Small schools' workshops, labs and shops fill a few hundred bottles at a time and must put a date on every cap. Stamping by hand is slow and uneven, and factory coding lines cost too much and need a room of their own. A maker selling to these users from a catalogue wants a benchtop belt conveyor with an inkjet date coder. The user stands filled, capped bottles on the belt. Each is sensed, printed on top and carried to the other end.

Bottle sizes change several times a day, so the coder must be quick to reset by hand. It takes the type 45 ink cartridge, which users can buy anywhere. Users do their own upkeep with ordinary hand tools, including a new belt. Novices will use it, so the drive must be closed to fingers, and nobody should meet mains voltage inside anything the maker builds.

| Need | Target or limit |
|---|---|
| Volume | 150 a year |
| Belt conveyor, nominal | 600 × 100 mm |
| Payload, spread along the belt | 2 kg |
| Belt speed, adjustable | 8 m/min or less, to at least 18 m/min with 2 kg |
| Bottle height with cap | 25 to 110 mm |
| Mark height | up to 12.7 mm |
| Bench room, without leads and loose units | 700 long, 210 deep |
| Height, coder at its highest, leads included | 450 mm |
| Mass with supplies | 5 kg |
| Supply | 230 V, 42 W in all |
| Stability | stands on a 10° slope, coder in any position |
| Duty | two hours at full load |
| Surroundings | dry room, 10 to 35 °C |
| Maker's cost, parts and labour | 500 euros |

# The design

**What the bottles ask of the machine**

Two kilograms on the belt press on the bed with 20 N. With half the belt's own weight and a friction of 0.4, sliding takes about 8 N. At the belt's mid-thickness radius of 13.1 mm that is 0.11 N m. Belt flexing and bearings add to it, so I plan for 0.16 N m, to be tested. The other load is the coder: 9.5 N, held out over the belt and moved by hand many times a day.

**A frame that can be adjusted everywhere**

A folded sheet trough would have few pieces, but the idler, the motor and the coder's stand would each need slots cut for adjustment. Two 20 × 20 slotted aluminium rails, 495 long, give all three in one slot. They are bought as profile and sawn, which suits 150 a year and the cost limit. Two sawn cross members make the frame 104 wide.

The bed is 2.5 mm aluminium 5052, cut by laser. The rails' tops are at 70 mm, so the bed's surface is at 72.5, level with the top of a 25 mm roller whose axis is at 60. Countersunk screws keep it smooth under the belt.

Four identical milled 6061 plates carry the rollers in 6804 bearings. A tongue on each plate runs in the rail's slot and keeps the roller level. Four milled legs, 10 mm thick, stand beside them. One also holds the power socket and one the motor.

**Driving the belt within 210 mm of depth**

A motor in line with the roller is the simplest drive. With a 25 mm coupling and a 78 mm motor it would end 61.5 + 25 + 78 = 165 mm behind the centre line. With the 64 mm in front that makes 229 mm, too deep. So the motor lies across the frame under the belt, in a pocket of the left rear leg, with 4 mm between it and the returning belt. A toothed belt on two 30-tooth pulleys, 110 mm apart, drives the roller one to one.

The 37 mm gear motor turns at 300 rpm. After the toothed belt it gives 0.25 N m rated and 0.36 peak, against the 0.16 needed. At 283 rpm the conveyor belt runs at 283 × π × 26.2 mm = 23 m/min, and I expect 21 with 2 kg on it. The peak pulls 0.36 / 0.0131 = 27 N. With 70 N in each run, the roller needs a friction of only 0.13 to pass that on, and its knurl gives a margin.

The rollers are turned from aluminium 6061. The idler has 0.5 mm of crown to centre the belt.

**Stretching and changing the belt**

The idler's plates slide outward by 6.5 mm. An M4 screw in each right leg pushes its plate, so each side can be set alone to track the belt. The plates are then locked by their own screws.

For a new belt, the front legs and front plates come off. With the legs loose, the idler can go back 14.5 mm before it meets the bed, and the loop slides on from the front.

**Holding the coder over the belt**

A bridge over the belt would be steadier, but its front post would stand where bottles are loaded, and each change of height would mean two clamps. A single post behind the belt needs one knob, and the coder can swing aside or lift off.

The post is 16 mm stainless steel, ground to slide in an H7 bore. The coder's middle is 93 mm from it. A sliding carriage cocks when friction exceeds its length over twice that arm: 40 / 186 = 0.22 for my 40 mm carriage. At the top, where 32 mm still grip, the limit is 0.17. A dry post can exceed both, so the user moves the carriage itself, close to the post; how smoothly it slides is to be tested. If it sticks, its bore needs low-friction bushes, which aren't in the model yet. The carriage is milled from 6061 and slit, and an M6 star knob squeezes it. A collar catches it if the knob is loosened carelessly.

Two slit clamps hold the post to a bent 3 mm steel plate, bolted to the rear rail. If a hand pushes the middle of the raised coder back with 20 N, the moment at the plate's screw holes is 20 × 211 = 4,220 N mm. The section there is 47 × 3² / 6 = 70 mm³, so the bending stress is 60 MPa, low for S355.

The post stands behind the legs. With the coder raised and swung fully behind, I estimate the centre of gravity 54 mm behind the centre line and 125 up. On the legs alone, which end at 62, the machine would tip at about 4°. A 10° slope needs a foot at 54 + 125 × tan 10° = 76 mm. So the plate's flange runs down behind the post to a foot that reaches 118, which adds no piece. It ends 1 mm above the table, so that the four legs stand firm.

**A coder built round the cartridge**

A complete handheld coder would bring a handle and battery that this job doesn't need, and the cost limit has no room for them. I build the coder from the cartridge, a bought block of 52 spring pins, a 4.3 inch touch screen and two circuit boards.

The cartridge enters from the front, so it can be changed without lifting the coder. Its snout must end below the floor of its bay, so it rides down a 30° ramp and runs the last 5 mm level onto the pins. These push back with 52 × 0.3 = 16 N, and a sprung latch holds it.

Case, bezel and latch are PA12, printed from nylon powder. Moulding would need slides for the bay, the ramp and the sockets, and 150 sets a year wouldn't repay the tools. The drive's guard is printed for the same reason. A 1.2 mm stainless plate guards the nozzles. Its screws are sunk, so caps can pass 2 mm below the nozzles.

**Finding each bottle**

A bought M18 photocell sits on a bendable arm fixed to the carriage, so it rises and falls with the coder. Its beam crosses the middle of the belt about 116 mm before the nozzles, and the coder prints after a set delay.

**Power and leads**

Mains ends in two bought, closed supplies. An 18 W adjustable one with a knob and off switch sets the motor's speed from 3 to 12 V. A 24 W one feeds the coder. This should cost less than a speed control of my own and keeps mains out of my pieces.

For novices the knob's off switch isn't enough, so the motor's lead runs through a bought stop switch on the bench at the loading end. Its large red button opens the lead, and only the green one closes it again, so letting go of the red one can't restart the belt. The latch is mechanical, because a relay's coil wouldn't hold at 3 V. The motor's lead plugs into the left front leg. A 70 °C cut-out on the motor opens if a jam heats it. The coder's supply lead runs up through two clips on the post clamps, with a loop for its travel.

**Putting it together**

Rails and cross members come first, then slot nuts and bed. The rear plates, rollers, belt and front plates follow. Motor and socket are wired in their legs on the bench, then all legs go on. The pulleys slide on with the toothed belt round them, so it is never forced over a flange. Moving the motor's leg along the rail tightens it. The stand and the finished coder come last.

**Check against the brief**

- Volume: met in the choice of processes; none needs a mould.
- Belt 600 × 100: met, 606 mm over the plates.
- Payload: met on torque, 0.16 N m estimated against 0.25 rated.
- Speed: to be tested; 6 m/min or less expected at 3 V, and 21 at 12 V with 2 kg.
- Bottle height: met. The coder's underside can stand 10 to 130 mm above the belt.
- Mark: met by the 12.7 mm cartridge.
- Bench room: met with the coder over the belt, 612.5 mm with the idler fully out, and 187 deep. Missed with the coder swung behind the post, where the coder and its sensor can bring the depth to about 295 mm. A stop could hold the swing within 210 mm, but then the coder could only be lifted clear of the belt, not swung; the buyer must say before release which matters more. The model has no such stop.
- Height: met, about 400 mm with the coder and its leads at the top.
- Mass: not shown yet. I estimate 4.15 + 0.4 + 0.08 = 4.63 kg against 5, too close to call before a complete machine is weighed, together with the no-volt switch that is called for below.
- Supply: to be tested. The rated output of the two 230 V supplies is 18 + 24 = 42 W; their own losses come on top. At full belt load the motor needs 12 × 0.8 = 9.6 W, which at a guessed 85% efficiency makes (9.6 + 24) / 0.85 = 40 W from the mains. That is close to the limit, so the draw must be measured with 2 kg on the belt and the coder printing. With both supplies at full output it is 42 / 0.85 = 49 W: missed, unless the coder's own draw, still to be worked out, allows a smaller supply.
- Stability: met by estimate. The worst position is the coder fully raised and swung behind. The line from the rear foot to the right rear leg then passes 109 mm back beside the centre of gravity, and (109 - 54) / 125 = 0.44. So the machine leans about 1° onto the foot, and tips only past 20°.
- Duty and surroundings: to be tested. The motor makes about 9.6 - 0.16 × 26.7 = 5 W of heat, and in a 35 °C room its can may warm by only 35 K before the cut-out opens. If two hours with 2 kg exceed that, it needs a heat sink.
- Cost: not costed; parts and labour must be priced before release. Sawn profile, printed nylon, shared plates and bought supplies serve it.
- Closed drive, no mains inside, belt change with hand tools: met.

Other trade-offs remain. The belt and the coder aren't linked. If the speed falls from 23 to 21 m/min under load, the mark moves by about 116 × 2 / 23 = 10 mm, so the delay must be set with the belt loaded as in use. Bottles coming and going still change the load, so the fault stays open: the coder must time its print from a pulse sensor on a roller, not yet drawn. There are no side guides, so the user places bottles in line. The stop switch stands loose on the bench, so the user must keep it within reach of the loading end. It stops the belt only; the coder stays on. Its latch also stays closed when the mains fails or the motor's cut-out opens, so the belt starts again by itself when the mains returns or the motor has cooled. The user must press the red button before clearing a jam, and after a mains failure. Novices can't be relied on for that, so a bought plug-in no-volt switch must go ahead of the speed supply, and the cut-out must become one that is reset by hand.

design.py (build123d, millimetres) builds the pieces and their assembly, and ends with product, the parts list, where each made piece names the folder of its shop programs. Its other words: bodies: what moves as one, the first standing still; joins: how the copies of a body hold; joints: a tree, each at 0 in the pose drawn; after: joints that move first; holds_by: the pair that keeps a setting, or hand, or load; lifts_off: kept on by its weight, or free to be pulled out; loose: taken away before the rest moves; stops: copies that meet at the end of a range; couples: gears, screws, belts and cables; followers: pushed along until they touch; springs: their two ends; cables: drawn only; order: each copy with the way it comes from, and how far; show: about six seconds of the product at work; comes_out: pulls right out; pushed: stays until it is moved on; bends: pressed aside as the other moves; in_place: wound, tied or threaded where it sits; carries: the load of its use; yearly: how many are made in a year; spec: the ratings, loads, sizes and flows of such a product; turn: leaves its place by turning; aside: pushed off its place meanwhile; drives: what moves each axis; tools: tool points with their payload. Part 1 of 3:

FILE: design.py
"""Benchtop belt conveyor, 600 x 100, with an inkjet date coder on a post and a loose speed box."""

import math

from build123d import *


# Screw holes: ISO 273 medium clearance, and pilots for tapping screws
CLEAR = {3: 3.4, 4: 4.5, 5: 5.5, 6: 6.6}
PILOT = {2.2: 1.7, 2.9: 2.3}
SINK = 2.24  # head of an ISO 10642 screw over its thread diameter
BREAK = 0.3  # edge break on milled pieces
LEAD_IN = 0.5

# Frame: profile 20 x 20, slot 6
PROFILE, PROFILE_R, PROFILE_CORE = 20, 1.5, 4.2
SLOT_MOUTH, SLOT_LIP, SLOT_W, SLOT_DEPTH, SLOT_WEB = 6.2, 1.6, 11, 6.1, 1.5
AXIS_Z = 60  # rollers, rail slots and frame screws
FRAME_W, RAIL_L = 104, 495
SIDE = FRAME_W / 2
RAIL_Y = SIDE - PROFILE / 2
CROSS_L = FRAME_W - 2 * PROFILE
CORE_THREAD, KEY_HOLE = 14, 5
BED_L, BED_W, BED_T, BED_R = 524, 103, 2.5, 3  # short enough for the idler to slide back while a belt goes on
BED_SCREWS = [(x, y) for x in (-220, 0, 220) for y in (-RAIL_Y, RAIL_Y)]

# Rollers and belt; the bearings are 6804, 20 x 32 x 7
ROLLER_X, ROLLER_D, ROLLER_FACE = 284, 25, 102
CROWN = 0.5
BEARING_BORE, BEARING_D, BEARING_W = 20, 32, 7
JOURNAL_D, JOURNAL_END, SHOULDER_D = BEARING_BORE + 0.01, 61.5, 23.5  # k5
STUB_D, STUB_END, STUB_FLAT, STUB_FLAT_FROM = 7.98, 81.5, 3.5, 63
BELT_W, BELT_T = 100, 1.2
BELT_TOP = AXIS_Z + ROLLER_D / 2 + BELT_T

# Bearing plates and legs
PLATE_T, PLATE_END_D, PLATE_H, PLATE_TAIL, PLATE_CORNER, PLATE_BLEND = 10, 38, 30, 78, 8, 8
PLATE_EYE, PLATE_TAPPED, PLATE_SCREWS = 22.5, 30, (48, 68)
SEAT_DEPTH, RELIEF_D, RELIEF_DEPTH = BEARING_W + 0.25, 28, 7.8  # the float takes up the sawn frame's width
TONGUE_W, TONGUE_H, TONGUE_ENDS, TONGUE_GAP = SLOT_MOUTH - 0.1, 1.3, (37, 76), 8  # it runs in the rail's slot and keeps the roller level
OUTSIDE = SIDE + PLATE_T
LEG_W, LEG_H, LEG_CORNER, LEG_PITCH = 40, 70, 2, 23
LEG_X = ROLLER_X - PLATE_TAIL - LEG_W / 2
SOCKET_Z, SOCKET_M = 27, 8
NUT_W, NUT_T, NUT_NECK, NUT_L, NUT_END, NUT_BALL = 10, 3.1, 5.8, 11.5, 4, 3  # nuts for slot 6, with a sprung ball
BAR_L, BAR_PITCH, BAR_X = 30, PLATE_SCREWS[1] - PLATE_SCREWS[0], ROLLER_X - sum(PLATE_SCREWS) / 2  # double nut behind each bearing plate
TAKE_UP = RAIL_L / 2 - BAR_X - BAR_L / 2
JACK_Z, JACK_L, JACK_PITCH, JACK_THREAD = 54, 20, 0.7, 22  # an M4 set screw in each right leg pushes its idler plate out

# Drive: 37 mm gear motor on the inside of the left rear leg, GT2 pulleys and belt behind it
MOTOR_SLIDE = 3  # the motor's leg stands this far from its bearing plate, and slides to slacken or tighten the toothed belt
MOTOR_X = LEG_X - MOTOR_SLIDE
MOTOR_D, MOTOR_GEARS, MOTOR_CAN, MOTOR_CAN_L, MOTOR_OFF, MOTOR_RING = 37, 22, 35.8, 50, 7, 31
MOTOR_BOSS, MOTOR_BOSS_H, MOTOR_SHAFT, MOTOR_SHAFT_L, MOTOR_FLAT = 12, 6, 6, 21, 2.5
MOTOR_TAG_X, MOTOR_TAG_L = 11, 6
MOTOR_POCKET_D, MOTOR_POCKET, MOTOR_BOSS_HOLE = 37.4, 6.9, 12.3  # the screws enter the gearbox 2.9 of the 3 that it allows
GT2_PITCH, GT2_W, GT2_TEETH, PULLEY_TEETH = 2, 6, 140, 30
PULLEY_OD, PULLEY_FLANGE, PULLEY_HUB_D, PULLEY_L, PULLEY_FACE, PULLEY_SET = 18.59, 22, 16, 16, 7, 12.5
PULLEY_Y = SIDE + MOTOR_POCKET + MOTOR_BOSS_H + 0.5  # teeth inward: the belt pulls 26 N at the rated torque, 5 from the motor's bush
DRIVE_C = (GT2_TEETH - PULLEY_TEETH) * GT2_PITCH / 2
DRIVE_SLOPE = math.acos((ROLLER_X - MOTOR_X) / DRIVE_C)
SHAFT_Z = AXIS_Z - DRIVE_C * math.sin(DRIVE_SLOPE)
MOTOR_Z = SHAFT_Z + MOTOR_OFF
MOTOR_SCREWS = [(MOTOR_RING / 2 * math.cos(math.radians(a)), MOTOR_RING / 2 * math.sin(math.radians(a))) for a in (30, 150, 210, 330)]
GUARD_R, GUARD_H, GUARD_WALL, GUARD_ROUND, GUARD_BACK = 13.6, 18.6, 1.6, 7, 3.5
GUARD_EAR, GUARD_SLOT, GUARD_PILLAR, GUARD_PILLARS = 14, 2.5, 7, (30, 80)
GUARD_LEG_HOLE = (13, 46)  # from the leg's middle toward the roller, and above the table
CUT_OUT_T, CUT_OUT_W, CUT_OUT_L, TIE_Y, TIE_W, TIE_T = 3.7, 7.5, 20, 8, 3.6, 1.2  # the cut-out and the lead's socket are tied on the motor's can
INLINE_T, INLINE_W, INLINE_L, INLINE_NOSE, INLINE_GRIP = 6, 8, 20, 8, 6

# Stand
POST_X, POST_Y, POST_D, POST_L, POST_TOP = -84, 85, 16, 300, 323
POST_BAR = POST_D - 0.04  # ground, to slide in a bore of 16 H7
REAR_X0, REAR_X1, REAR_Z0, REAR_Z1, REAR_T, REAR_R = -157, -99, 50, 167, 3, 4
REAR_MIDDLE = (REAR_X0 + REAR_X1) / 2
REAR_HOLE, REAR_HOLE_PITCH, REAR_HOLE_Z = 5, 37, 153.5
FLANGE_BACK, FLANGE_Z0, FLANGE_Z1, FLANGE_Z2 = 122, 86, 128, 156
FOOT_FRONT, FOOT_Z = 98, 1  # the flange runs down to a rear foot, just clear of the table, so that the four legs stand firm
FLANGE_RISE = (70, 90)  # the upper edge rises between these depths
BEND_R, BEND_RELIEF = 3, 3
REAR_TURN = BEND_R + REAR_T
CLAMP_Z = (114.5, 146)
CLAMP_H, CLAMP_FOOT, CLAMP_WALL, CLAMP_BACK = 15, POST_X - REAR_X1, 13, 32
CLAMP_NOSE, CLAMP_NOSE_W, CLAMP_NECK, CLAMP_BLEND, CLAMP_SCREW, SLIT = 24, 18, 10, 4.5, 17, 1.5
CLAMP_MOUNTS, CLAMP_THREAD, CLIP_X, CLIP_THREAD = (14, 26), 11, 4, 10
COLLAR_D, COLLAR_H = 30, 12
CARRIAGE_Z, CARRIAGE_H, CARRIAGE_W, CARRIAGE_BACK, KNOB_Y = 244, 40, 30, 26, 17  # long enough not to cock on the post
WING_X, WING_T, NECK_X, WING_BLEND = 38, 14, 29, 6.5
JAW_GAP, JAW_ROOT = 8, 20  # a slot in front of the bore makes the jaws long enough to close
CRADLE_SCREWS, CRADLE_THREAD = (-4, 14), 10
CRADLE_T, CRADLE_DROP, CRADLE_R, CRADLE_LEFT = 4, 50, 3, 12
SLEEVE_L, STUD_L = 10, 35
LOWEST, HIGHEST = 53, 67  # the printer comes down this far onto the collar, and goes up until 32 of the bore grip the post

# Printer; its origin is the middle of its lower end
PRINTER_AT = Vector(-54.5, -3, 138)
PRINTER_W, PRINTER_D, PRINTER_H, PRINTER_R, PRINTER_WALL, SEAM_X = 52, 86, 132, 6, 2.5, 10.5
TOP_SEAM_X, GROOVE, PANEL_X, PANEL_TOP, PANEL_CORNER = -13, 0.8, (-22, 22), 124, 3
LEFT, RIGHT, FRONT, BACK = -PRINTER_W / 2, PRINTER_W / 2, -PRINTER_D / 2, PRINTER_D / 2
LIP_T, LIP_H, LIP_PLAY = 1, 2, 0.25
BAY_X0, BAY_X1, BAY_Z0, BAY_Z1, BAY_WALL = -22.6, -3, 10, 100, 2
BAY_X = (BAY_X0 + BAY_X1) / 2
CASE_SCREWS = [(y, z) for y in (-37, 37) for z in (5, PRINTER_H - 5)]
CASE_SCREW_SEAT = SEAM_X - 4
INSERTS = [(x, z) for x in (-16, 3) for z in (64, 81)]
SCREEN_L, SCREEN_W, SCREEN_T, WINDOW_L, WINDOW_W = 105.5, 67.2, 4.2, 100, 62
WINDOW_STEP, SCREEN_BACK = 4.5, RIGHT - PRINTER_WALL - SCREEN_T
PROP_T, PROP_LAP, PROPS_Y, PROPS_Z = 3, 2, (-19, 19), (72.5, 116)  # six ribs of the case back the screen's rim
CARTRIDGE_T, CARTRIDGE_Y0, CARTRIDGE_Y1, CARTRIDGE_TOP, CARTRIDGE_RIB = 19.1, -31, 27, 88, 5  # type 45
SNOUT_T, SNOUT_L, SNOUT_TIP, NOZZLE_Y, NOZZLE_L = 17, 28, -0.7, 8, 22
SNOUT_BEVEL, SNOUT_PLAY = (SNOUT_L - NOZZLE_L) / 2, 0.25
RAMP_ANGLE, RAMP_LEVEL, RAMP_RELIEF_W, RAMP_RELIEF = 30, 5, 11, 0.8  # the snout's edges ride down a ramp, and the last 5 run level onto the pins
RAMP_RISE = BAY_Z0 - SNOUT_TIP
RAMP_RUN = RAMP_RISE / math.tan(math.radians(RAMP_ANGLE))
KEY_W, KEY_Y = 6, CARTRIDGE_Y1 - 8  # a rib under the roof follows the ramp
CONTACT_Y, CONTACT_Z, CONTACT_W, CONTACT_ENDS = 31, 34.5, 18.6, (-23, 27)
CONTACT_HOLES, PIN_GRID = [(3.2, -20), (3.2, 20)], (3.4, 2.1, 4, 13)
RIBBON_Z, RIBBON_W = 45.5, 25.5  # both sockets of the 50-way ribbon lie at this height
RIBBON = [*[f"ADDRESS{k}" for k in range(1, 23)], "WARMTH", "PRESENT", *["GND"] * 6, *[f"FIRE{k}" for k in range(14, 0, -1)], *["GND"] * 6]  # its ways, from below
LATCH_TIP, LATCH_CATCH, LATCH_END, LATCH_T, LATCH_H, LATCH_Z, LATCH_TRAVEL = -8.5, -5.75, 13, 9, 21.5, 28.25, 5.75
LATCH_Y = CARTRIDGE_Y0 - 0.2 - LATCH_T / 2
LATCH_EAR, LATCH_PLAY, LATCH_NOSE = 2.5, 0.3, 3.2
SPRING_D, SPRING_WIRE, SPRING_COILS, SPRING_FREE, SPRING_X0, SPRING_X1, SPRING_Y = 3.6, 0.4, 18, 22, 3, 22, -37
NOSE_L, NOSE_W, NOSE_T, NOSE_TURN = 81, 58, 1.2, 2.4
EAR_W, EAR_H, EAR_SLOT, EAR_SLOT_IN, EAR_SLOT_Z = 14, 10.5, (4.2, 3.5), 4.5, 6.9  # the slots keep clear of the bend
NOSE_SCREWS, NOSE_HOLE, NOSE_SINK = [(-22.5, -23), (4, -23), (4, 23)], 2.5, 4.4  # sunk, so that the caps pass 2 under the nozzles
BOARD_T = 1.6
MAIN_X = 4.9  # underside of the main board, whose own x and y are the printer's y and z
MAIN_OUTLINE = [(-31, 43), (-28, 43), (-28, 17.5), (24, 17.5), (24, 12), (40, 12), (40, 32), (31, 32), (31, 129), (-31, 129)]
MAIN_HOLES = [(-24, 22), (22.5, 22), (-27, 106), (27, 106)]
POWER_Y, SENSOR_Y, USB_Z, PORT_H = -20, 14, 22, 6.5
JACK_LUG, JACK_LUGS = 13.7, [(0, 0, 0), (0, 6, 0), (-4.7, 3, 90)]  # first lug behind the mouth; slots from there
DE9_LOCKS, DE9_LOCK_IN, DE9_POST, DE9_THREAD = 25, 4.94, 5, 2.84  # board locks and 4-40 lock posts of an angled DE-9
SCREEN_LEAD_AT, SWITCH_LEAD_AT, RIBBON_AT = (-26.5, 62), (-26.5, 96), (25.5, RIBBON_Z)
PORT_X, MAIN_TOP = MAIN_X + BOARD_T + PORT_H, MAIN_OUTLINE[-1][1]
SWITCH_AT, SWITCH_CUT = (0, 116), (19.4, 13)  # for a 21 x 15 snap-in rocker
SWITCH_PANEL, SWITCH_LAND = 2, 2  # the wall is this thin, this far round the cut-out, for the rocker's clips

# Sensor, M18 x 1, on its tab and gooseneck
SENSOR_AT, SENSOR_YAW, SENSOR_PITCH, SENSOR_ROLL = Vector(41, 40, 153), 11, 30, 6
SENSOR_D, SENSOR_FRONT, SENSOR_REAR, SENSOR_CAP = 18, 7, 27, 5
TAB_T, TAB_RING, TAB_ARM, TAB_NECK, TAB_END, TAB_HOLE = 1.5, 25, 16, 22.5, 40.5, 6.5
GOOSE_D, GOOSE_BORE, GOOSE_RIB, GOOSE_SLEEVE, GOOSE_GRIP, GOOSE_THREAD = 8, 4, 2.5, 11, 14, 10
GOOSE_LEADS, GOOSE_WAY = (58, 51), [(40, 140, 223), (-12, 69, 151)]  # poles of the curve that the arm is bent to, nowhere tighter than R40
GOOSE_FLEX, GOOSE_GAP = 0.2, 4

# Speed box, a sealed adjustable adapter as sold; its origin is the middle of its underside
BOX_AT = Vector(141.5, -91, 0)
BOX_W, BOX_L, BOX_H, BOX_SEAM, BOX_R, BOX_DRAFT = 48, 82, 30, 12.5, 4, 3
DIAL_Y, DIAL_D, DIAL_ARC, DIAL_TICKS, ENGRAVED = -19, 41, 300, 17, 0.5
STEM_D, STEM_L, KNOB_GAP = 6, 8, 0.6
CORD_NECK, LEAD_NECK, NECK_L, CORD_Z, LEAD_X = (8, 6), (5.5, 5.5), 3, 9, 8

# Stop switch in the motor's lead, a closed bench unit as sold; its origin is the middle of its underside
STOP_AT = Vector(240, -105, 0)
STOP_W, STOP_L, STOP_H, STOP_R = 44, 70, 36, 4
STOP_BUTTON, START_BUTTON = (-14, 30, 12), (20, 15, 3)  # place along the case, diameter and height
STOP_LEADS, STOP_LEAD_Z = 10, 12

# Bottles and what lies on the table
BOTTLE_X, BOTTLE_Y, BOTTLE_D, BOTTLE_H, CAP_D, CAP_H = (27, 118), 0, 34, 57, 28.5, 16
MAINS_PLUG_AT, ADAPTER_AT = Vector(136, -290, 6.85), Vector(60, 130, 0)
ADAPTER_L, ADAPTER_W, ADAPTER_DEEP, ADAPTER_RELIEF = 88, 52, 37, 10

UP, DOWN = (Align.CENTER, Align.CENTER, Align.MIN), (Align.CENTER, Align.CENTER, Align.MAX)


def block(x0, x1, y0, y1, z0, z1):
    """A box between limits."""
    return Solid.make_box(x1 - x0, y1 - y0, z1 - z0, Plane((x0, y0, z0)))


def facing(at, z_dir, x_dir=None):
    """The place whose z points along z_dir."""
    return Plane(origin=at, z_dir=z_dir, x_dir=x_dir).location


def rod(d, at, way, length):
    """A round bar from a point along a direction."""
    return Solid.make_cylinder(d / 2, length, Plane(origin=at, z_dir=way))


def tapped(d, pitch, at, way, depth):
    """The room of a blind thread, with the tap drill three pitches deeper."""
    return rod(d, at, way, depth) + rod(d - pitch, at, way, depth + 3 * pitch)


def turned(*outline):
    """A body of revolution about z from (radius, z) corners."""
    with BuildPart() as body:
        with BuildSketch(Plane.XZ):
            with BuildLine():
                Polyline(*outline, close=True)
            make_face()
        revolve(axis=Axis.Z)
    return body.part


# ---------------------------------------------------------------- frame


def profile_section():
    face, web = PROFILE / 2, SLOT_WEB / math.sqrt(2)
    lip, floor = face - SLOT_LIP, face - SLOT_DEPTH
    half = [(face, SLOT_MOUTH / 2 + 0.4), (face - 0.4, SLOT_MOUTH / 2), (lip, SLOT_MOUTH / 2), (lip, SLOT_W / 2), (SLOT_W / 2 + web, SLOT_W / 2), (floor, floor - web)]
    with BuildSketch() as section:
        RectangleRounded(PROFILE, PROFILE, PROFILE_R)
        with PolarLocations(0, 4):
            Polygon(*half, *[(u, -v) for u, v in reversed(half)], align=None, mode=Mode.SUBTRACT)
        Circle(PROFILE_CORE / 2, mode=Mode.SUBTRACT)
    return section.sketch


def make_side_rail():
    section = profile_section()
    with BuildPart() as rail:
        extrude(Plane.YZ * section, amount=RAIL_L / 2, both=True)
        for x in (-LEG_X, LEG_X):  # the key reaches the cross members' screws here
            add(rod(KEY_HOLE, (x, -PROFILE, 0), (0, 1, 0), 2 * PROFILE), mode=Mode.SUBTRACT)
        add(rod(5, (RAIL_L / 2, 0, 0), (-1, 0, 0), CORE_THREAD), mode=Mode.SUBTRACT)  # M5 for the take-up's end stop
    return rail.part


def make_cross_member():
    section = profile_section()
    with BuildPart() as member:
        extrude(Plane.YZ * section, amount=CROSS_L / 2, both=True)
        for end in (-1, 1):
            add(rod(5, (end * CROSS_L / 2, 0, 0), (-end, 0, 0), CORE_THREAD), mode=Mode.SUBTRACT)
    return member.part


def make_bed():
    with BuildPart() as bed:
        with BuildSketch():
            RectangleRounded(BED_L, BED_W, BED_R)
        extrude(amount=BED_T)
        with Locations(*[(x, y, BED_T) for x, y in BED_SCREWS]):
            CounterSinkHole(CLEAR[3] / 2, SINK * 3 / 2, counter_sink_angle=90)
    return bed.part


def plate_outline():
    with BuildSketch() as outline:
        Circle(PLATE_END_D / 2)
        Rectangle(PLATE_TAIL, PLATE_H, align=(Align.MIN, Align.CENTER))
        fillet(outline.vertices().group_by(Axis.X)[-1], PLATE_CORNER)
        fillet(outline.vertices().filter_by_position(Axis.X, 1, PLATE_END_D / 2), PLATE_BLEND)
    return outline.sketch


def tongue_outline():
    with BuildSketch() as outline:
        with Locations((sum(TONGUE_ENDS) / 2, 0)):
            RectangleRounded(TONGUE_ENDS[1] - TONGUE_ENDS[0], TONGUE_W, 1)
    return outline.sketch


def make_bearing_plate():
    """The inner face lies on z = 0."""
    outline, tongue = plate_outline(), tongue_outline()
    with BuildPart() as plate:
        extrude(outline, amount=PLATE_T)
        chamfer(plate.faces().filter_by(Axis.Z).edges(), BREAK)
        extrude(tongue, amount=-TONGUE_H)
        with Locations(*[(x, 0) for x in PLATE_SCREWS]):
            Box(TONGUE_GAP, 2 * TONGUE_W, TONGUE_H, align=DOWN, mode=Mode.SUBTRACT)
        Cylinder(BEARING_D / 2, SEAT_DEPTH, align=UP, mode=Mode.SUBTRACT)  # H7 seat for a 6804
        Cone(BEARING_D / 2 + LEAD_IN, BEARING_D / 2, LEAD_IN, align=UP, mode=Mode.SUBTRACT)
        Cylinder(RELIEF_D / 2, RELIEF_DEPTH, align=UP, mode=Mode.SUBTRACT)  # the shoulder touches the outer ring only
        with Locations((0, 0, PLATE_T)):
            CounterSinkHole(PLATE_EYE / 2, PLATE_EYE / 2 + BREAK, counter_sink_angle=90)
        with Locations((PLATE_TAPPED, 0, PLATE_T)):  # M5, for the guard or a guide rail
            CounterSinkHole(5 / 2, 5 / 2 + LEAD_IN, counter_sink_angle=90)
        with Locations(*[(x, 0, PLATE_T) for x in PLATE_SCREWS]):
            Hole(CLEAR[5] / 2)
    return plate.part


def leg_outline():
    with BuildSketch() as outline:
        Rectangle(LEG_W, LEG_H, align=(Align.CENTER, Align.MIN))
        chamfer(outline.vertices(), LEG_CORNER)
    return outline.sketch


def plain_leg():
    """The inner face lies on z = 0, the foot on y = 0."""
    outline = leg_outline()
    with BuildPart() as leg:
        extrude(outline, amount=PLATE_T)
        chamfer(leg.faces().filter_by(Axis.Z).edges(), BREAK)
        with Locations((0, AXIS_Z, PLATE_T)), GridLocations(LEG_PITCH, 0, 2, 1):
            Hole(CLEAR[5] / 2)
    return leg.part


def make_leg():
    """The key reaches the take-up screw through the tap drill's hole."""
    blank, mouth = plain_leg(), (LEG_W / 2, JACK_Z, PLATE_T / 2)
    with BuildPart() as leg:
        add(blank)
        add(rod(4 - JACK_PITCH, mouth, (-1, 0, 0), LEG_W), mode=Mode.SUBTRACT)
        add(rod(4, mouth, (-1, 0, 0), JACK_THREAD), mode=Mode.SUBTRACT)
    return leg.part


def make_socket_leg():
    blank = plain_leg()
    with BuildPart() as leg:
        add(blank)
        with Locations((0, SOCKET_Z, PLATE_T)):
            Hole(SOCKET_M / 2)  # M8 x 1 for the power socket
    return leg.part


def make_motor_leg():
    blank = plain_leg()
    with BuildPart() as leg:
        add(blank)
        with Locations((0, MOTOR_Z)):  # face of a 37 mm gear motor, M3 on a 31 circle
            Cylinder(MOTOR_POCKET_D / 2, MOTOR_POCKET, align=UP, mode=Mode.SUBTRACT)
            Cone(MOTOR_POCKET_D / 2 + BREAK, MOTOR_POCKET_D / 2, BREAK, align=UP, mode=Mode.SUBTRACT)
        with Locations(*[(x, MOTOR_Z + y, PLATE_T) for x, y in MOTOR_SCREWS]):
            CounterSinkHole(CLEAR[3] / 2, SINK * 3 / 2, counter_sink_angle=90)
        with Locations((0, SHAFT_Z, PLATE_T)):
            Hole(MOTOR_BOSS_HOLE / 2)
        with Locations((*GUARD_LEG_HOLE, PLATE_T)):
            Hole(5 / 2)  # M5 for the guard
    return leg.part


# ---------------------------------------------------------------- rollers and drive


def roller_end(face_d):
    """(radius, z) from the edge of the face out to the end of the journal."""
    return [(face_d / 2, ROLLER_FACE / 2), (SHOULDER_D / 2, ROLLER_FACE / 2 + (face_d - SHOULDER_D) / 2), (SHOULDER_D / 2, SIDE), (JOURNAL_D / 2, SIDE),
            (JOURNAL_D / 2, JOURNAL_END - LEAD_IN), (JOURNAL_D / 2 - LEAD_IN, JOURNAL_END)]


def roller_stub():
    return [(STUB_D / 2, JOURNAL_END), (STUB_D / 2, STUB_END - LEAD_IN), (STUB_D / 2 - LEAD_IN, STUB_END)]


def make_drive_roller():
    """The face is knurled; the stub carries the pulley."""
    end = roller_end(ROLLER_D)
    body = turned((0, -JOURNAL_END), *[(r, -z) for r, z in reversed(end)], *end, *roller_stub(), (0, STUB_END))
    with BuildPart() as roller:
        add(body)
        add(block(STUB_FLAT, STUB_D, -STUB_D, STUB_D, STUB_FLAT_FROM, STUB_END), mode=Mode.SUBTRACT)  # flat for the set screw
    return roller.part


def make_idler_roller():
    """Crowned, so that the belt runs in the middle."""
    end = roller_end(ROLLER_D - CROWN)
    other = [(r, -z) for r, z in end]
    with BuildPart() as roller:
        with BuildSketch(Plane.XZ):
            with BuildLine():
                Polyline(*end, (0, JOURNAL_END), (0, -JOURNAL_END), *reversed(other))
                ThreePointArc(other[0], (ROLLER_D / 2, 0), end[0])
            make_face()
        revolve(axis=Axis.Z)
    return roller.part


def guard_holes():
    """The guard's screws; x runs from the roller to the motor shaft."""
    spots = [(PLATE_TAPPED, 0), (ROLLER_X - MOTOR_X - GUARD_LEG_HOLE[0], AXIS_Z - GUARD_LEG_HOLE[1])]
    c, s = math.cos(DRIVE_SLOPE), math.sin(DRIVE_SLOPE)
    return [(x * c + y * s, y * c - x * s) for x, y in spots]


def guard_outline(inset=0):
    """It leaves the motor's pulley room to slide."""
    length = DRIVE_C + GUARD_SLOT / 2
    with BuildSketch() as outline:
        with Locations((length / 2, 0)):
            SlotCenterToCenter(length, 2 * (GUARD_R - inset))
    return outline.sketch


def make_guard_back():
    """It closes the drive toward the room under the conveyor, and carries the cover on two pillars between the belt's runs."""
    outline, (plate_screw, leg_screw), along_rail = guard_outline(), guard_holes(), -math.degrees(DRIVE_SLOPE)
    top = GUARD_BACK + GUARD_H - GUARD_WALL
    with BuildPart() as back:
        with BuildSketch():
            add(outline)
            with Locations(plate_screw):
                Circle(GUARD_EAR / 2)
            with Locations(leg_screw):
                SlotCenterToCenter(GUARD_SLOT, GUARD_EAR, rotation=along_rail)
                Rectangle(GUARD_EAR, -leg_screw[1], align=(Align.CENTER, Align.MIN))
                SlotCenterToCenter(GUARD_SLOT, CLEAR[5], rotation=along_rail, mode=Mode.SUBTRACT)  # a slot, since the leg slides
            Circle(GUARD_R - GUARD_WALL, mode=Mode.SUBTRACT)
            with Locations((DRIVE_C, 0)):
                SlotCenterToCenter(GUARD_SLOT, 2 * (GUARD_R - GUARD_WALL), mode=Mode.SUBTRACT)
        extrude(amount=GUARD_BACK)
        with Locations((*plate_screw, GUARD_BACK)):
            CounterSinkHole(CLEAR[5] / 2, SINK * 5 / 2, counter_sink_angle=90)
        with Locations(*[(x, 0, top) for x in GUARD_PILLARS]):
            Cylinder(GUARD_PILLAR / 2, top, align=DOWN)
            Hole(PILOT[2.9] / 2, 12.5)
        chamfer(back.faces().sort_by(Axis.Z)[-2:].edges().filter_by(lambda e: e.radius > PILOT[2.9]), LEAD_IN)
    return back.part


def make_belt_guard():
    """The cover over the toothed belt."""
    outline, inside = guard_outline(), guard_outline(GUARD_WALL)
    with BuildPart() as room:
        extrude(inside, amount=GUARD_H - GUARD_WALL)
        fillet(room.edges().group_by(Axis.Z)[-1], GUARD_ROUND - GUARD_WALL)
    with BuildPart() as guard:
        extrude(outline, amount=GUARD_H)
        fillet(guard.edges().group_by(Axis.Z)[-1], GUARD_ROUND)
        add(room.part, mode=Mode.SUBTRACT)
        with Locations(*[(x, 0, GUARD_H - GUARD_WALL) for x in GUARD_PILLARS]):  # collars locate it on the pillars
            Cylinder(GUARD_PILLAR / 2 + 1.8, 2.5, align=DOWN)
            Cylinder(GUARD_PILLAR / 2 + 0.3, 2.5, align=DOWN, mode=Mode.SUBTRACT)
            Cylinder(3.3 / 2, GUARD_WALL, align=UP, mode=Mode.SUBTRACT)
    return guard.part


# ---------------------------------------------------------------- stand


def rear_outline():
    wide = REAR_X1 - REAR_X0
    with BuildSketch() as outline:
        with Locations((0, REAR_Z0)):
            RectangleRounded(wide, REAR_Z1 - REAR_Z0, REAR_R, align=(Align.MAX, Align.MIN))
        with Locations((0, (FLANGE_Z0 + FLANGE_Z1) / 2)):
            Rectangle(2 * REAR_TURN, FLANGE_Z1 - FLANGE_Z0, mode=Mode.SUBTRACT)
        with Locations((0, FLANGE_Z0 - BEND_RELIEF / 2), (0, FLANGE_Z1 + BEND_RELIEF / 2)):
            SlotCenterToCenter(2 * REAR_TURN, BEND_RELIEF, mode=Mode.SUBTRACT)
        with Locations((-wide / 2, REAR_HOLE_Z)), GridLocations(REAR_HOLE_PITCH, 0, 2, 1):
            Circle(REAR_HOLE / 2, mode=Mode.SUBTRACT)
        with Locations((-wide / 2, AXIS_Z)), GridLocations(REAR_HOLE_PITCH, 0, 2, 1):
            Circle(CLEAR[5] / 2, mode=Mode.SUBTRACT)
    return outline.sketch


def flange_outline():
    back, heel, foot, top = FLANGE_BACK - SIDE, FOOT_FRONT - SIDE, *(y - SIDE for y in FLANGE_RISE)
    with BuildSketch() as outline:
        Polygon((REAR_TURN, FLANGE_Z0), (heel, FLANGE_Z0), (heel, FOOT_Z), (back, FOOT_Z), (back, FLANGE_Z2), (top, FLANGE_Z2), (foot, FLANGE_Z1), (REAR_TURN, FLANGE_Z1), align=None)
        fillet(outline.vertices().filter_by_position(Axis.X, REAR_TURN + 1, back), REAR_R)
        with Locations(*[(POST_Y - SIDE + y, z) for y in CLAMP_MOUNTS for z in CLAMP_Z]):
            Circle(CLEAR[5] / 2, mode=Mode.SUBTRACT)
    return outline.sketch


def make_rear_plate():
    """The face that lies on the rail is y = 0, the flange's outside x = 0; z counts from the table."""
    web, flange = rear_outline(), flange_outline()
    with BuildPart() as plate:
        extrude(Plane.XZ * web, amount=REAR_T, dir=(0, 1, 0))
        with BuildSketch(Plane.XY.offset(FLANGE_Z0)):
            with Locations((-REAR_TURN, REAR_TURN)):
                Circle(REAR_TURN)
                Circle(BEND_R, mode=Mode.SUBTRACT)
                Rectangle(REAR_TURN, REAR_TURN, align=(Align.MIN, Align.MAX), mode=Mode.INTERSECT)
        extrude(amount=FLANGE_Z1 - FLANGE_Z0)
        extrude(Plane.YZ * flange, amount=REAR_T, dir=(-1, 0, 0))
    return plate.part


def clamp_outline():
    ear = CLAMP_NOSE_W / 2
    with BuildSketch() as outline:
        Polygon((-CLAMP_FOOT, CLAMP_BACK), (-CLAMP_FOOT, CLAMP_FOOT - ear - CLAMP_NECK), (-ear, -CLAMP_NECK), (-ear, -CLAMP_NOSE), (ear, -CLAMP_NOSE), (ear, -CLAMP_NECK),
                (CLAMP_WALL, CLAMP_WALL - ear - CLAMP_NECK), (CLAMP_WALL, CLAMP_BACK), align=None)
        fillet([v for v in outline.vertices() if v.Y != -CLAMP_NECK], 1)
        fillet([v for v in outline.vertices() if v.Y == -CLAMP_NECK], CLAMP_BLEND)
    return outline.sketch


def make_post_clamp():
    """The post's axis is z."""
    outline = clamp_outline()
    with BuildPart() as clamp:
        extrude(outline, amount=CLAMP_H / 2, both=True)
        with Locations((0, 0, CLAMP_H / 2)):
            CounterSinkHole(POST_D / 2, POST_D / 2 + LEAD_IN, counter_sink_angle=90)  # H7
        add(block(-SLIT / 2, SLIT / 2, -CLAMP_NOSE, 0, -CLAMP_H, CLAMP_H), mode=Mode.SUBTRACT)
        add(rod(CLEAR[5], (0, -CLAMP_SCREW, 0), (1, 0, 0), CLAMP_NOSE_W / 2), mode=Mode.SUBTRACT)
        add(rod(5, (0, -CLAMP_SCREW, 0), (-1, 0, 0), CLAMP_NOSE_W / 2), mode=Mode.SUBTRACT)
        for y in CLAMP_MOUNTS:
            add(tapped(5, 0.8, (-CLAMP_FOOT, y, 0), (1, 0, 0), CLAMP_THREAD), mode=Mode.SUBTRACT)
        add(tapped(4, 0.7, (CLIP_X, CLAMP_BACK, 0), (0, -1, 0), CLIP_THREAD), mode=Mode.SUBTRACT)
    return clamp.part


def make_post():
    with BuildPart() as post:
        Cylinder(POST_BAR / 2, POST_L, align=UP)
        chamfer(post.edges().filter_by(GeomType.CIRCLE), LEAD_IN)
    return post.part


def make_collar():
    """It catches the printer when the knob is loosened."""
    with BuildPart() as collar:
        Cylinder(COLLAR_D / 2, COLLAR_H, align=UP)
        Cylinder(POST_D / 2, COLLAR_H, align=UP, mode=Mode.SUBTRACT)
        chamfer(collar.edges().filter_by(GeomType.CIRCLE), LEAD_IN)
        add(rod(5, (0, 0, COLLAR_H / 2), (1, 0, 0), COLLAR_D), mode=Mode.SUBTRACT)
    return collar.part


CARRIAGE_FRONT = PRINTER_AT.Y + BACK + CRADLE_T - POST_Y


def carriage_outline():
    half, wing = CARRIAGE_W / 2, CARRIAGE_FRONT + WING_T
    with BuildSketch() as outline:
        Polygon((-CRADLE_LEFT, CARRIAGE_FRONT), (WING_X, CARRIAGE_FRONT), (WING_X, wing), (half, wing), (half, CARRIAGE_BACK), (-half, CARRIAGE_BACK), (-half, wing), align=None)
        fillet([v for v in outline.vertices() if (v.X, v.Y) != (half, wing)], 2)
        fillet([v for v in outline.vertices() if (v.X, v.Y) == (half, wing)], WING_BLEND)
    return outline.sketch


def make_carriage():
    """It slides on the post, whose axis is z, and the star knob draws its slit shut."""
    outline = carriage_outline()
    with BuildPart() as carriage:
        extrude(outline, amount=CARRIAGE_H / 2, both=True)
        with Locations((0, 0, -CARRIAGE_H / 2)):
            Cone(POST_D / 2 + LEAD_IN, POST_D / 2, LEAD_IN, align=UP, mode=Mode.SUBTRACT)
        Cylinder(POST_D / 2, CARRIAGE_H, mode=Mode.SUBTRACT)  # H7
        with BuildSketch():
            with Locations((0, -JAW_ROOT / 2)):
                SlotCenterToCenter(JAW_ROOT, JAW_GAP, rotation=90)
        extrude(amount=CARRIAGE_H / 2, both=True, mode=Mode.SUBTRACT)
        add(block(-SLIT / 2, SLIT / 2, 0, CARRIAGE_BACK, -CARRIAGE_H, CARRIAGE_H), mode=Mode.SUBTRACT)
        add(rod(CLEAR[6], (0, KNOB_Y, 0), (-1, 0, 0), CARRIAGE_W / 2), mode=Mode.SUBTRACT)
        add(rod(6, (0, KNOB_Y, 0), (1, 0, 0), CARRIAGE_W / 2), mode=Mode.SUBTRACT)
        add(rod(GOOSE_D, (NECK_X, CARRIAGE_FRONT, 0), (0, 1, 0), WING_T), mode=Mode.SUBTRACT)  # M8 x 1 for the gooseneck
        for x in CRADLE_SCREWS:
            add(tapped(4, 0.7, (x, CARRIAGE_FRONT, 0), (0, 1, 0), CRADLE_THREAD), mode=Mode.SUBTRACT)
    return carriage.part


def cradle_holes():
    """Where the printer's inserts lie on the cradle, whose origin is in front of the post at the carriage's height."""
    return [(PRINTER_AT.X + x - POST_X, PRINTER_AT.Z + z - CARRIAGE_Z) for x, z in INSERTS]


def cradle_outline():
    with BuildSketch() as outline:
        with Locations((-CRADLE_LEFT, CARRIAGE_H / 2)):
            RectangleRounded(CRADLE_LEFT + WING_X + 2, CARRIAGE_H / 2 + CRADLE_DROP, CRADLE_R, align=(Align.MIN, Align.MAX))
    return outline.sketch


def make_cradle():
    """The plate between carriage and printer; the printer lies on its top."""
    outline = cradle_outline()
    with BuildPart() as cradle:
        extrude(outline, amount=CRADLE_T)
        with Locations(*[(x, 0, CRADLE_T) for x in CRADLE_SCREWS]):
            CounterSinkHole(CLEAR[4] / 2, SINK * 4 / 2, counter_sink_angle=90)
        with Locations(*[(x, y, CRADLE_T) for x, y in cradle_holes()]):
            Hole(CLEAR[4] / 2)
    return cradle.part


# ---------------------------------------------------------------- printer


def printer_slice(x0, x1, inset=0):
    """The printer's outline, less an inset, between two planes across the belt."""
    with BuildPart() as body:
        with BuildSketch(Plane.YZ.offset(x0)):
            with Locations((0, PRINTER_H / 2)):
                RectangleRounded(PRINTER_D - 2 * inset, PRINTER_H - 2 * inset, PRINTER_R - inset)
        extrude(amount=x1 - x0)
    return body.part


def printer_ports():
    """Openings that case and bezel share: power jack, DE-9 socket and USB-A socket."""
    top, board = PRINTER_H - PRINTER_WALL, MAIN_X + BOARD_T
    return [block(PORT_X - 4, PORT_X + 4, POWER_Y - 4, POWER_Y + 4, top - 1, PRINTER_H + 1),
            block(PORT_X - 5.5, PORT_X + 5.5, SENSOR_Y - 16, SENSOR_Y + 16, top - 1, PRINTER_H + 1),
            block(board - 1, board + 8, BACK - PRINTER_WALL - 1, BACK + 1, USB_Z - 8, USB_Z + 8)]


def panel_lines():
    """The fine grooves along the top and the foot of the front, across case and bezel."""
    left, right = PANEL_X
    with BuildPart() as lines:
        with BuildSketch(Plane.XZ.offset(-FRONT)):
            Polygon((left, PANEL_TOP), (right - PANEL_CORNER, PANEL_TOP), (right, PANEL_TOP - PANEL_CORNER), (right, PANEL_TOP - PANEL_CORNER + 1.4 * GROOVE),
                    (right - PANEL_CORNER + 0.4 * GROOVE, PANEL_TOP + GROOVE), (left, PANEL_TOP + GROOVE), align=None)
            Polygon((left, PRINTER_R), (right, PRINTER_R), (right, PRINTER_R + GROOVE), (left, PRINTER_R + GROOVE), align=None)
        extrude(amount=GROOVE / 2, dir=(0, 1, 0))
    return lines.part


def snout_way():
    """The room of the cartridge's snout: ramp, level run and well. Floor and ramp are relieved under the nozzles, so that only the snout's edges touch."""
    foot, back = NOZZLE_Y - NOZZLE_L / 2 - RAMP_LEVEL, NOZZLE_Y + SNOUT_L / 2 + SNOUT_PLAY
    with BuildPart() as way:
        with BuildSketch(Plane.YZ.offset(BAY_X)):
            Polygon((foot, SNOUT_TIP), (back, SNOUT_TIP), (back, BAY_Z0), (foot - RAMP_RUN, BAY_Z0), align=None)
        extrude(amount=SNOUT_T / 2 + SNOUT_PLAY, both=True)
        with BuildSketch(Plane.YZ.offset(BAY_X)):
            Polygon((foot, SNOUT_TIP - RAMP_RELIEF), (foot, BAY_Z0), (FRONT, BAY_Z0), (FRONT, BAY_Z0 - RAMP_RELIEF), (foot - RAMP_RUN, BAY_Z0 - RAMP_RELIEF), align=None)
        extrude(amount=RAMP_RELIEF_W / 2, both=True)
    return way.part


def screen_props():
    """Ribs from the case's walls to the back of the glass."""
    inner, root = BACK - PRINTER_WALL, BAY_X1 + BAY_WALL
    walls = [((0, side * inner, z), (0, -side, 0), inner - SCREEN_W / 2) for side in (-1, 1) for z in PROPS_Z]
    walls += [((0, y, PRINTER_WALL), (0, 0, 1), (PRINTER_H - SCREEN_L) / 2 - PRINTER_WALL) for y in PROPS_Y]
    with BuildPart() as props:
        for spot, inward, gap in walls:
            with BuildSketch(Plane(spot, (1, 0, 0), Vector(1, 0, 0).cross(Vector(inward)))):
                Polygon((root, 0), (SEAM_X, 0), (SCREEN_BACK, gap - PROP_LAP), (SCREEN_BACK, gap + PROP_LAP), (root, gap + PROP_LAP), align=None)
            extrude(amount=PROP_T / 2, both=True)
    return props.part


def make_printer_case():
    """Holds the cartridge bay and the boards. It is printed in nylon at this number a year."""
    outer, room = printer_slice(LEFT, SEAM_X), printer_slice(LEFT + PRINTER_WALL, RIGHT, PRINTER_WALL)
    lip = printer_slice(SEAM_X, SEAM_X + LIP_H, PRINTER_WALL - LIP_T)
    wall, part, inner = LEFT + PRINTER_WALL, BAY_X1 + BAY_WALL, BACK - PRINTER_WALL
    guide_y, guide_z = LATCH_Y + LATCH_T / 2 + LATCH_PLAY, LATCH_H / 2 + LATCH_PLAY
    way, props, lines, seat = snout_way(), screen_props(), panel_lines(), CONTACT_Y + BOARD_T
    with BuildPart() as case:
        add(outer)
        fillet(case.edges().group_by(Axis.X)[0], 1)
        chamfer(case.edges().group_by(Axis.X)[-1], 0.4)
        add(lip)
        add(room, mode=Mode.SUBTRACT)
        # cartridge bay, on a solid floor for the snout's way
        add(block(wall, part, -inner, inner, PRINTER_WALL, BAY_Z1 + BAY_WALL))
        for y, z in CASE_SCREWS:
            add(rod(8.6, (wall, y, z), (1, 0, 0), SEAM_X - wall))
        add(block(BAY_X0, BAY_X1, FRONT, inner, BAY_Z0, BAY_Z1), mode=Mode.SUBTRACT)
        with BuildSketch(Plane.XZ.offset(-FRONT)):  # lead-in of the mouth
            with Locations((BAY_X, (BAY_Z0 + BAY_Z1) / 2)):
                Rectangle(BAY_X1 - BAY_X0 + 2 * LEAD_IN, BAY_Z1 - BAY_Z0 + 2 * LEAD_IN)
        extrude(amount=-LEAD_IN, taper=45, mode=Mode.SUBTRACT)
        with BuildSketch(Plane.YZ.offset(BAY_X)):  # it holds the cartridge down, and stops one that is the wrong way round
            low = CARTRIDGE_TOP + 0.3
            Polygon((KEY_Y, low), (inner, low), (inner, BAY_Z1), (KEY_Y - (BAY_Z1 - low) * RAMP_RUN / RAMP_RISE, BAY_Z1), align=None)
        extrude(amount=KEY_W / 2, both=True)
        add(block(BAY_X0, BAY_X1, CARTRIDGE_Y1 + 0.2, inner, 76, 79))  # the cartridge's back rests on this rib
        add(block(BAY_X1, part, seat, inner, RIBBON_Z - RIBBON_W / 2 - 0.75, RIBBON_Z + RIBBON_W / 2 + 0.75), mode=Mode.SUBTRACT)  # way for the ribbon
        # the latch's guide
        add(block(part, SEAM_X, -inner, guide_y + 1.5, LATCH_Z - guide_z - 1.5, LATCH_Z + guide_z + 1.5))
        add(block(BAY_X1, SEAM_X, -inner, guide_y, LATCH_Z - guide_z, LATCH_Z + guide_z), mode=Mode.SUBTRACT)
        # ribs and bosses
        add(props)
        for x, z in CONTACT_HOLES:
            add(rod(6, (BAY_X - x, seat, CONTACT_Z + z), (0, 1, 0), inner - seat))
            add(block(BAY_X - x - 1.5, BAY_X - x + 1.5, seat, inner, *sorted((CONTACT_Z, CONTACT_Z + z))))
            add(rod(PILOT[2.2], (BAY_X - x, seat, CONTACT_Z + z), (0, 1, 0), 6), mode=Mode.SUBTRACT)
        for y, z in MAIN_HOLES:
            foot = part if z < BAY_Z1 else wall
            add(rod(6, (foot, y, z), (1, 0, 0), MAIN_X - foot))
            add(rod(PILOT[2.2], (MAIN_X, y, z), (-1, 0, 0), 6), mode=Mode.SUBTRACT)
        for x, z in INSERTS:
            add(rod(10, (x, inner, z), (0, -1, 0), 7))
            add(rod(5, (x, BACK, z), (0, -1, 0), 8), mode=Mode.SUBTRACT)
        for x, y in NOSE_SCREWS:
            add(rod(6, (x, y, PRINTER_WALL), (0, 0, 1), BAY_Z0 - BAY_WALL - PRINTER_WALL))
            add(rod(PILOT[2.2], (x, y, 0), (0, 0, 1), 6.5), mode=Mode.SUBTRACT)
        for y, z in CASE_SCREWS:
            add(rod(3.3, (LEFT, y, z), (1, 0, 0), SEAM_X - LEFT), mode=Mode.SUBTRACT)
            add(rod(6.2, (LEFT, y, z), (1, 0, 0), CASE_SCREW_SEAT - LEFT), mode=Mode.SUBTRACT)
        with BuildSketch(Plane.YZ.offset(LEFT)):  # rocker switch
            with Locations(SWITCH_AT):
                Rectangle(*SWITCH_CUT)
        extrude(amount=PRINTER_WALL, mode=Mode.SUBTRACT)
        with BuildSketch(Plane.YZ.offset(LEFT + SWITCH_PANEL)):  # its clips spring out in this pocket
            with Locations(SWITCH_AT):
                RectangleRounded(*(side + 2 * SWITCH_LAND for side in SWITCH_CUT), 1)
        extrude(amount=PRINTER_WALL - SWITCH_PANEL, mode=Mode.SUBTRACT)
        add([way, *printer_ports()], mode=Mode.SUBTRACT)
        # the seam across the top, and the lines of the front
        add(printer_slice(TOP_SEAM_X, TOP_SEAM_X + GROOVE) - printer_slice(LEFT, RIGHT, GROOVE / 2) - block(LEFT, RIGHT, FRONT, BACK, 0, PRINTER_H - PRINTER_R), mode=Mode.SUBTRACT)
        add(lines, mode=Mode.SUBTRACT)
    return case.part


def make_printer_bezel():
    """The cover round the screen."""
    outer, room = printer_slice(SEAM_X, RIGHT), printer_slice(SEAM_X, RIGHT - PRINTER_WALL, PRINTER_WALL)
    rebate = printer_slice(SEAM_X, SEAM_X + LIP_H + LIP_PLAY, PRINTER_WALL - LIP_T - LIP_PLAY)
    inside, middle, inner, lines = RIGHT - PRINTER_WALL, PRINTER_H / 2, BACK - PRINTER_WALL, panel_lines()
    with BuildPart() as bezel:
        add(outer)
        chamfer(bezel.edges().group_by(Axis.X)[-1], 2)
        chamfer(bezel.edges().group_by(Axis.X)[0], 0.4)
        add(room, mode=Mode.SUBTRACT)
        for y, z in CASE_SCREWS:
            add(rod(7, (SEAM_X, y, z), (1, 0, 0), inside - SEAM_X))
            add(rod(PILOT[2.9], (SEAM_X, y, z), (1, 0, 0), 10.5), mode=Mode.SUBTRACT)
        add(block(LATCH_END + LATCH_TRAVEL, inside, -inner, -SCREEN_W / 2 - 0.3, LATCH_Z - 5, LATCH_Z + 5))  # the latch's stop and spring seat
        add(rebate - room, mode=Mode.SUBTRACT)
        with BuildSketch(Plane.YZ.offset(inside)):  # a rim locates the screen
            with Locations((0, middle)):
                Rectangle(SCREEN_W + 3.6, SCREEN_L + 3.6)
        extrude(amount=-2)
        with BuildSketch(Plane.YZ.offset(inside)):
            with Locations((0, middle)):
                Rectangle(SCREEN_W + 0.6, SCREEN_L + 0.6)
        extrude(amount=-SCREEN_T - 0.5, mode=Mode.SUBTRACT)
        add(rod(SPRING_D + 0.6, (SEAM_X, SPRING_Y, LATCH_Z), (1, 0, 0), SPRING_X1 - SEAM_X), mode=Mode.SUBTRACT)
        with BuildSketch(Plane.YZ.offset(inside)):
            with Locations((0, middle)):
                RectangleRounded(WINDOW_W, WINDOW_L, 1)
        extrude(amount=PRINTER_WALL, taper=-30, mode=Mode.SUBTRACT)
        with BuildSketch(Plane.YZ.offset(RIGHT)):  # the step that frames the window
            with Locations((0, middle)):
                RectangleRounded(WINDOW_W + 2 * WINDOW_STEP, WINDOW_L + 2 * WINDOW_STEP, 2)
        extrude(amount=-0.5, mode=Mode.SUBTRACT)
        add([*printer_ports(), lines], mode=Mode.SUBTRACT)
    return bezel.part


def make_latch():
    """The cartridge, or a fingertip, pushes it aside by the front ramp. It catches by 2.5; past that the cartridge comes out over the rear ramp, pushed by the pins."""
    half, ramp, nose = LATCH_T / 2, LATCH_T - LATCH_NOSE, BAY_X1 - LATCH_TIP
    with BuildPart() as latch:
        with BuildSketch():
            Polygon((LATCH_CATCH, half), (LATCH_TIP, ramp - half), (BAY_X1, -half), (LATCH_END, -half), (LATCH_END, half + LATCH_EAR), (SEAM_X, half + LATCH_EAR), (SEAM_X, half), align=None)
        extrude(amount=LATCH_H / 2, both=True)
        add(rod(SPRING_D + 0.6, (LATCH_END, SPRING_Y - LATCH_Y, 0), (-1, 0, 0), LATCH_END - SPRING_X0), mode=Mode.SUBTRACT)
        with Locations(Plane(origin=(LATCH_TIP + nose / 2, ramp / 2 - half, 0), x_dir=(0, 0, 1), z_dir=(-ramp, -nose, 0))), GridLocations(2.4, 2.4, 8, 3):
            Hole(0.6, 0.5)  # dimples for the fingertip
    return latch.part


def make_latch_spring():
    with BuildPart() as spring:
        Cylinder(SPRING_D / 2, SPRING_X1 - SPRING_X0, align=UP)
        Cylinder(SPRING_D / 2 - SPRING_WIRE, SPRING_X1 - SPRING_X0, align=UP, mode=Mode.SUBTRACT)
    return spring.part


def nose_outline():
    with BuildSketch() as outline:
        Rectangle(NOSE_L, NOSE_W - 2 * NOSE_TURN)
        with Locations((BAY_X, NOZZLE_Y + NOZZLE_L / 2 + 1)):
            RectangleRounded(SNOUT_T + 1, NOZZLE_L + RAMP_LEVEL + 3, 1, align=(Align.CENTER, Align.MAX), mode=Mode.SUBTRACT)
        with Locations(*NOSE_SCREWS):
            Circle(NOSE_HOLE / 2, mode=Mode.SUBTRACT)
    return outline.sketch


def ears_outline():
    """The two ears along one edge of the nose plate, above their bend."""
    with BuildSketch() as outline:
        with Locations((0, NOSE_TURN)), GridLocations(NOSE_L - EAR_W, 0, 2, 1):
            Rectangle(EAR_W, EAR_H - NOSE_TURN, align=(Align.CENTER, Align.MIN))
        fillet(outline.vertices().group_by(Axis.Y)[-1], 1.5)
        with Locations((0, EAR_SLOT_Z)), GridLocations(NOSE_L - 2 * EAR_SLOT_IN, 0, 2, 1):
            SlotOverall(*EAR_SLOT, rotation=90, mode=Mode.SUBTRACT)
    return outline.sketch

def make_nose_plate():
    """It guards the nozzles; its four ears take guide rollers when the printer is used by hand."""
    face, ears = nose_outline(), ears_outline()
    with BuildPart() as plate:
        extrude(face, amount=NOSE_T)
        with Locations(*[facing((x, y, 0), (0, 0, -1)) for x, y in NOSE_SCREWS]):
            CounterSinkHole(NOSE_HOLE / 2, NOSE_SINK / 2, counter_sink_angle=90)
        for side in (-1, 1):
            with BuildSketch(*[Plane.YZ.offset(end * (NOSE_L - EAR_W) / 2) for end in (-1, 1)]):
                with Locations((side * (NOSE_W / 2 - NOSE_TURN), NOSE_TURN)):
                    Circle(NOSE_TURN)
                    Circle(NOSE_TURN - NOSE_T, mode=Mode.SUBTRACT)
                    Rectangle(NOSE_TURN, NOSE_TURN, align=(Align.MIN if side > 0 else Align.MAX, Align.MAX), mode=Mode.INTERSECT)
            extrude(amount=EAR_W / 2, both=True)
            extrude(Plane.XZ.offset(side * (NOSE_W - NOSE_T) / 2) * ears, amount=NOSE_T / 2, both=True)
    return plate.part


def make_main_board():
    with BuildPart() as board:
        with BuildSketch() as outline:
            Polygon(*MAIN_OUTLINE, align=None)
            fillet(outline.vertices(), 1)
            with Locations(*MAIN_HOLES):
                Circle(1.2, mode=Mode.SUBTRACT)
            with Locations((SENSOR_Y, MAIN_TOP - DE9_LOCK_IN)), GridLocations(DE9_LOCKS, 0, 2, 1):
                Circle(1.6, mode=Mode.SUBTRACT)
            with Locations(*[Location((POWER_Y + x, MAIN_TOP - JACK_LUG + y), turn) for x, y, turn in JACK_LUGS]):
                SlotOverall(3, 1, mode=Mode.SUBTRACT)
        extrude(amount=BOARD_T)
    return board.part


def make_contact_board():
    """The pin block lies on its underside, the ribbon's socket on its top."""
    with BuildPart() as board:
        with BuildSketch():
            with Locations((0, sum(CONTACT_ENDS) / 2)):
                RectangleRounded(CONTACT_W, CONTACT_ENDS[1] - CONTACT_ENDS[0], 1)
            with Locations(*CONTACT_HOLES):
                Circle(1.2, mode=Mode.SUBTRACT)
        extrude(amount=BOARD_T)
    return board.part


def tab_outline():
    with BuildSketch() as outline:
        Circle(TAB_RING / 2)
        with Locations((-TAB_END / 2, 0)):
            SlotCenterToCenter(TAB_END, TAB_ARM)
        fillet(outline.vertices().filter_by_position(Axis.X, -TAB_RING / 2 + 0.1, -1), 3)
    return outline.sketch


def make_sensor_tab():
    outline = tab_outline()
    with BuildPart() as tab:
        extrude(outline, amount=TAB_T)
        for x, d in ((0, SENSOR_D + 0.4), (-TAB_NECK, GOOSE_D + 0.4), (-TAB_END, TAB_HOLE)):
            with Locations((x, 0, TAB_T)):
                Hole(d / 2)
    return tab.part


# ---------------------------------------------------------------- bought: speed box


def box_half(high):
    """The box from its seam up or down."""
    with BuildPart() as half:
        with BuildSketch(Plane.XY.offset(BOX_SEAM)):
            RectangleRounded(BOX_W, BOX_L, BOX_R)
        extrude(amount=abs(high), dir=(0, 0, high / abs(high)), taper=BOX_DRAFT)
    return half.part


def cord_ways():
    """The seats of both moulded strain reliefs."""
    return [block(x - w / 2, x + w / 2, y - NECK_L, y + NECK_L, z - h / 2, z + h / 2) for x, y, z, (w, h) in ((0, -BOX_L / 2, CORD_Z, CORD_NECK), (LEAD_X, BOX_L / 2, BOX_SEAM, LEAD_NECK))]


def make_box_base():
    outer = box_half(-BOX_SEAM)
    with BuildPart() as base:
        add(outer)
        fillet(base.edges().group_by(Axis.Z)[0], 1.5)
        chamfer(base.edges().group_by(Axis.Z)[-1], 0.3)
        add(cord_ways(), mode=Mode.SUBTRACT)
    return base.part


def make_box_lid():
    outer = box_half(BOX_H - BOX_SEAM)
    with BuildPart() as lid:
        add(outer)
        fillet(lid.edges().group_by(Axis.Z)[-1], 1.5)
        add(rod(STEM_D + 0.1, (0, DIAL_Y, BOX_H), (0, 0, -1), STEM_L - KNOB_GAP + 0.1), mode=Mode.SUBTRACT)
        with BuildSketch(Plane(origin=(0, DIAL_Y, BOX_H))):  # the dial: two rings and the ticks between them
            for radius in (DIAL_D / 2, DIAL_D / 2 - 5.5):
                Circle(radius)
                Circle(radius - 1, mode=Mode.SUBTRACT)
            with PolarLocations(DIAL_D / 2 - 3.5, DIAL_TICKS, -90 - DIAL_ARC / 2, DIAL_ARC, endpoint=True):
                Rectangle(5.5, 1)
        extrude(amount=-ENGRAVED, mode=Mode.SUBTRACT)
        add(cord_ways(), mode=Mode.SUBTRACT)
    return lid.part


def make_speed_knob():
    with BuildPart() as knob:
        add(turned((0, -STEM_L), (STEM_D / 2, -STEM_L), (STEM_D / 2, 0), (12.5, 0), (12.5, 1.5), (10.2, 3.5), (10, 15.4), (9.4, 16), (0, 16)))
        with Locations((0, 0, 3.5)), PolarLocations(10.6, 20, 9):
            Cylinder(1.1, 13, align=UP, mode=Mode.SUBTRACT)
        add(block(-0.6, 0.6, 4, 10, 15.5, 16), mode=Mode.SUBTRACT)  # pointer
    return knob.part


def make_strain_relief(neck, length):
    """Moulded on its cord; the neck lies in the box's wall, below z = 0."""
    wide, high = neck
    with BuildPart() as relief:
        Box(wide, high, NECK_L, align=DOWN)
        Box(wide - 1, high - 1, length, align=UP)
        for k in range(4):
            with Locations((0, 0, k * length / 4)):
                Box(wide + 4 - k, high + 4 - k, length / 6, align=UP)
    return relief.part


# ---------------------------------------------------------------- bought: screws, nuts and bearings


def screw(d, length, head, key):
    """A socket screw; head lists (radius, z) from the shank to the top."""
    top, tip = head[-1][1], 0.12 * d
    body = turned((0, -length), (d / 2 - tip, -length), (d / 2, tip - length), *head, (0, top))
    with BuildPart() as part:
        add(body)
        with BuildSketch(Plane.XY.offset(top)):
            RegularPolygon(key / 2, 6, major_radius=False)
        extrude(amount=-0.4 * d, mode=Mode.SUBTRACT)
    return part.part


def make_low_head_screw(length):
    return screw(5, length, [(2.5, 0), (4.5, 0), (4.5, 1.2), (4.2, 1.5)], 3)


def make_cap_screw(length):
    return screw(5, length, [(2.5, 0), (4.25, 0), (4.25, 4.5), (3.85, 5)], 4)


def make_button_screw(d, length):
    r, k = 0.95 * d, 0.55 * d
    return screw(d, length, [(d / 2, 0), (r, 0), (r, 0.15 * k), (0.9 * r, 0.4 * k), (0.68 * r, 0.76 * k), (0.42 * r, k)], 0.6 * d)


def make_sunk_screw(d, length):
    return screw(d, length, [(d / 2, (1 - SINK) * d / 2), (SINK * d / 2, 0)], 0.5 * d + 0.5)


def make_set_screw(d, length):
    return screw(d, length, [(d / 2, 0)], d / 2)


def tapping_screw(d, length, head):
    """A pointed screw with a cross recess; head lists (radius, z) from the shank to the top."""
    top = head[-1][1]
    body = turned((0, -length), (0.1 * d, -length), (d / 2, 0.8 * d - length), *head, (0, top))
    with BuildPart() as part:
        add(body)
        with Locations((0, 0, top)):
            for turn in (0, 90):
                Box(d, 0.22 * d, 0.83 * d, rotation=(0, 0, turn), mode=Mode.SUBTRACT)
    return part.part


def make_tapping_screw(d, length):
    r, k = 0.95 * d, 0.83 * d
    return tapping_screw(d, length, [(d / 2, 0), (r, 0), (r, 0.58 * k), (0.65 * r, k)])


def make_nose_screw():
    return tapping_screw(2.2, 6.5, [(1.1, 1.1 - NOSE_SINK / 2), (NOSE_SINK / 2, 0)])


def make_ring(bore, outside, thick, corner=0):
    """Washers, spacers and bearing rings."""
    with BuildPart() as ring:
        Cylinder(outside / 2, thick, align=UP)
        Cylinder(bore / 2, thick, align=UP, mode=Mode.SUBTRACT)
        if corner:
            chamfer(ring.edges().filter_by(GeomType.CIRCLE), corner)
    return ring.part


def make_insert():
    return turned((2, 0), (2, -6), (2.5, -6), (2.5, 0))


def make_thin_nut(d, flats, thick):
    corner = flats / math.sqrt(3)
    with BuildPart() as nut:
        with BuildSketch():
            RegularPolygon(flats / 2, 6, major_radius=False)
        extrude(amount=thick)
        add(turned((d / 2, 0), (flats / 2, 0), (corner + 0.1, 0.8), (corner + 0.1, thick - 0.8), (flats / 2, thick), (d / 2, thick)), mode=Mode.INTERSECT)
    return nut.part
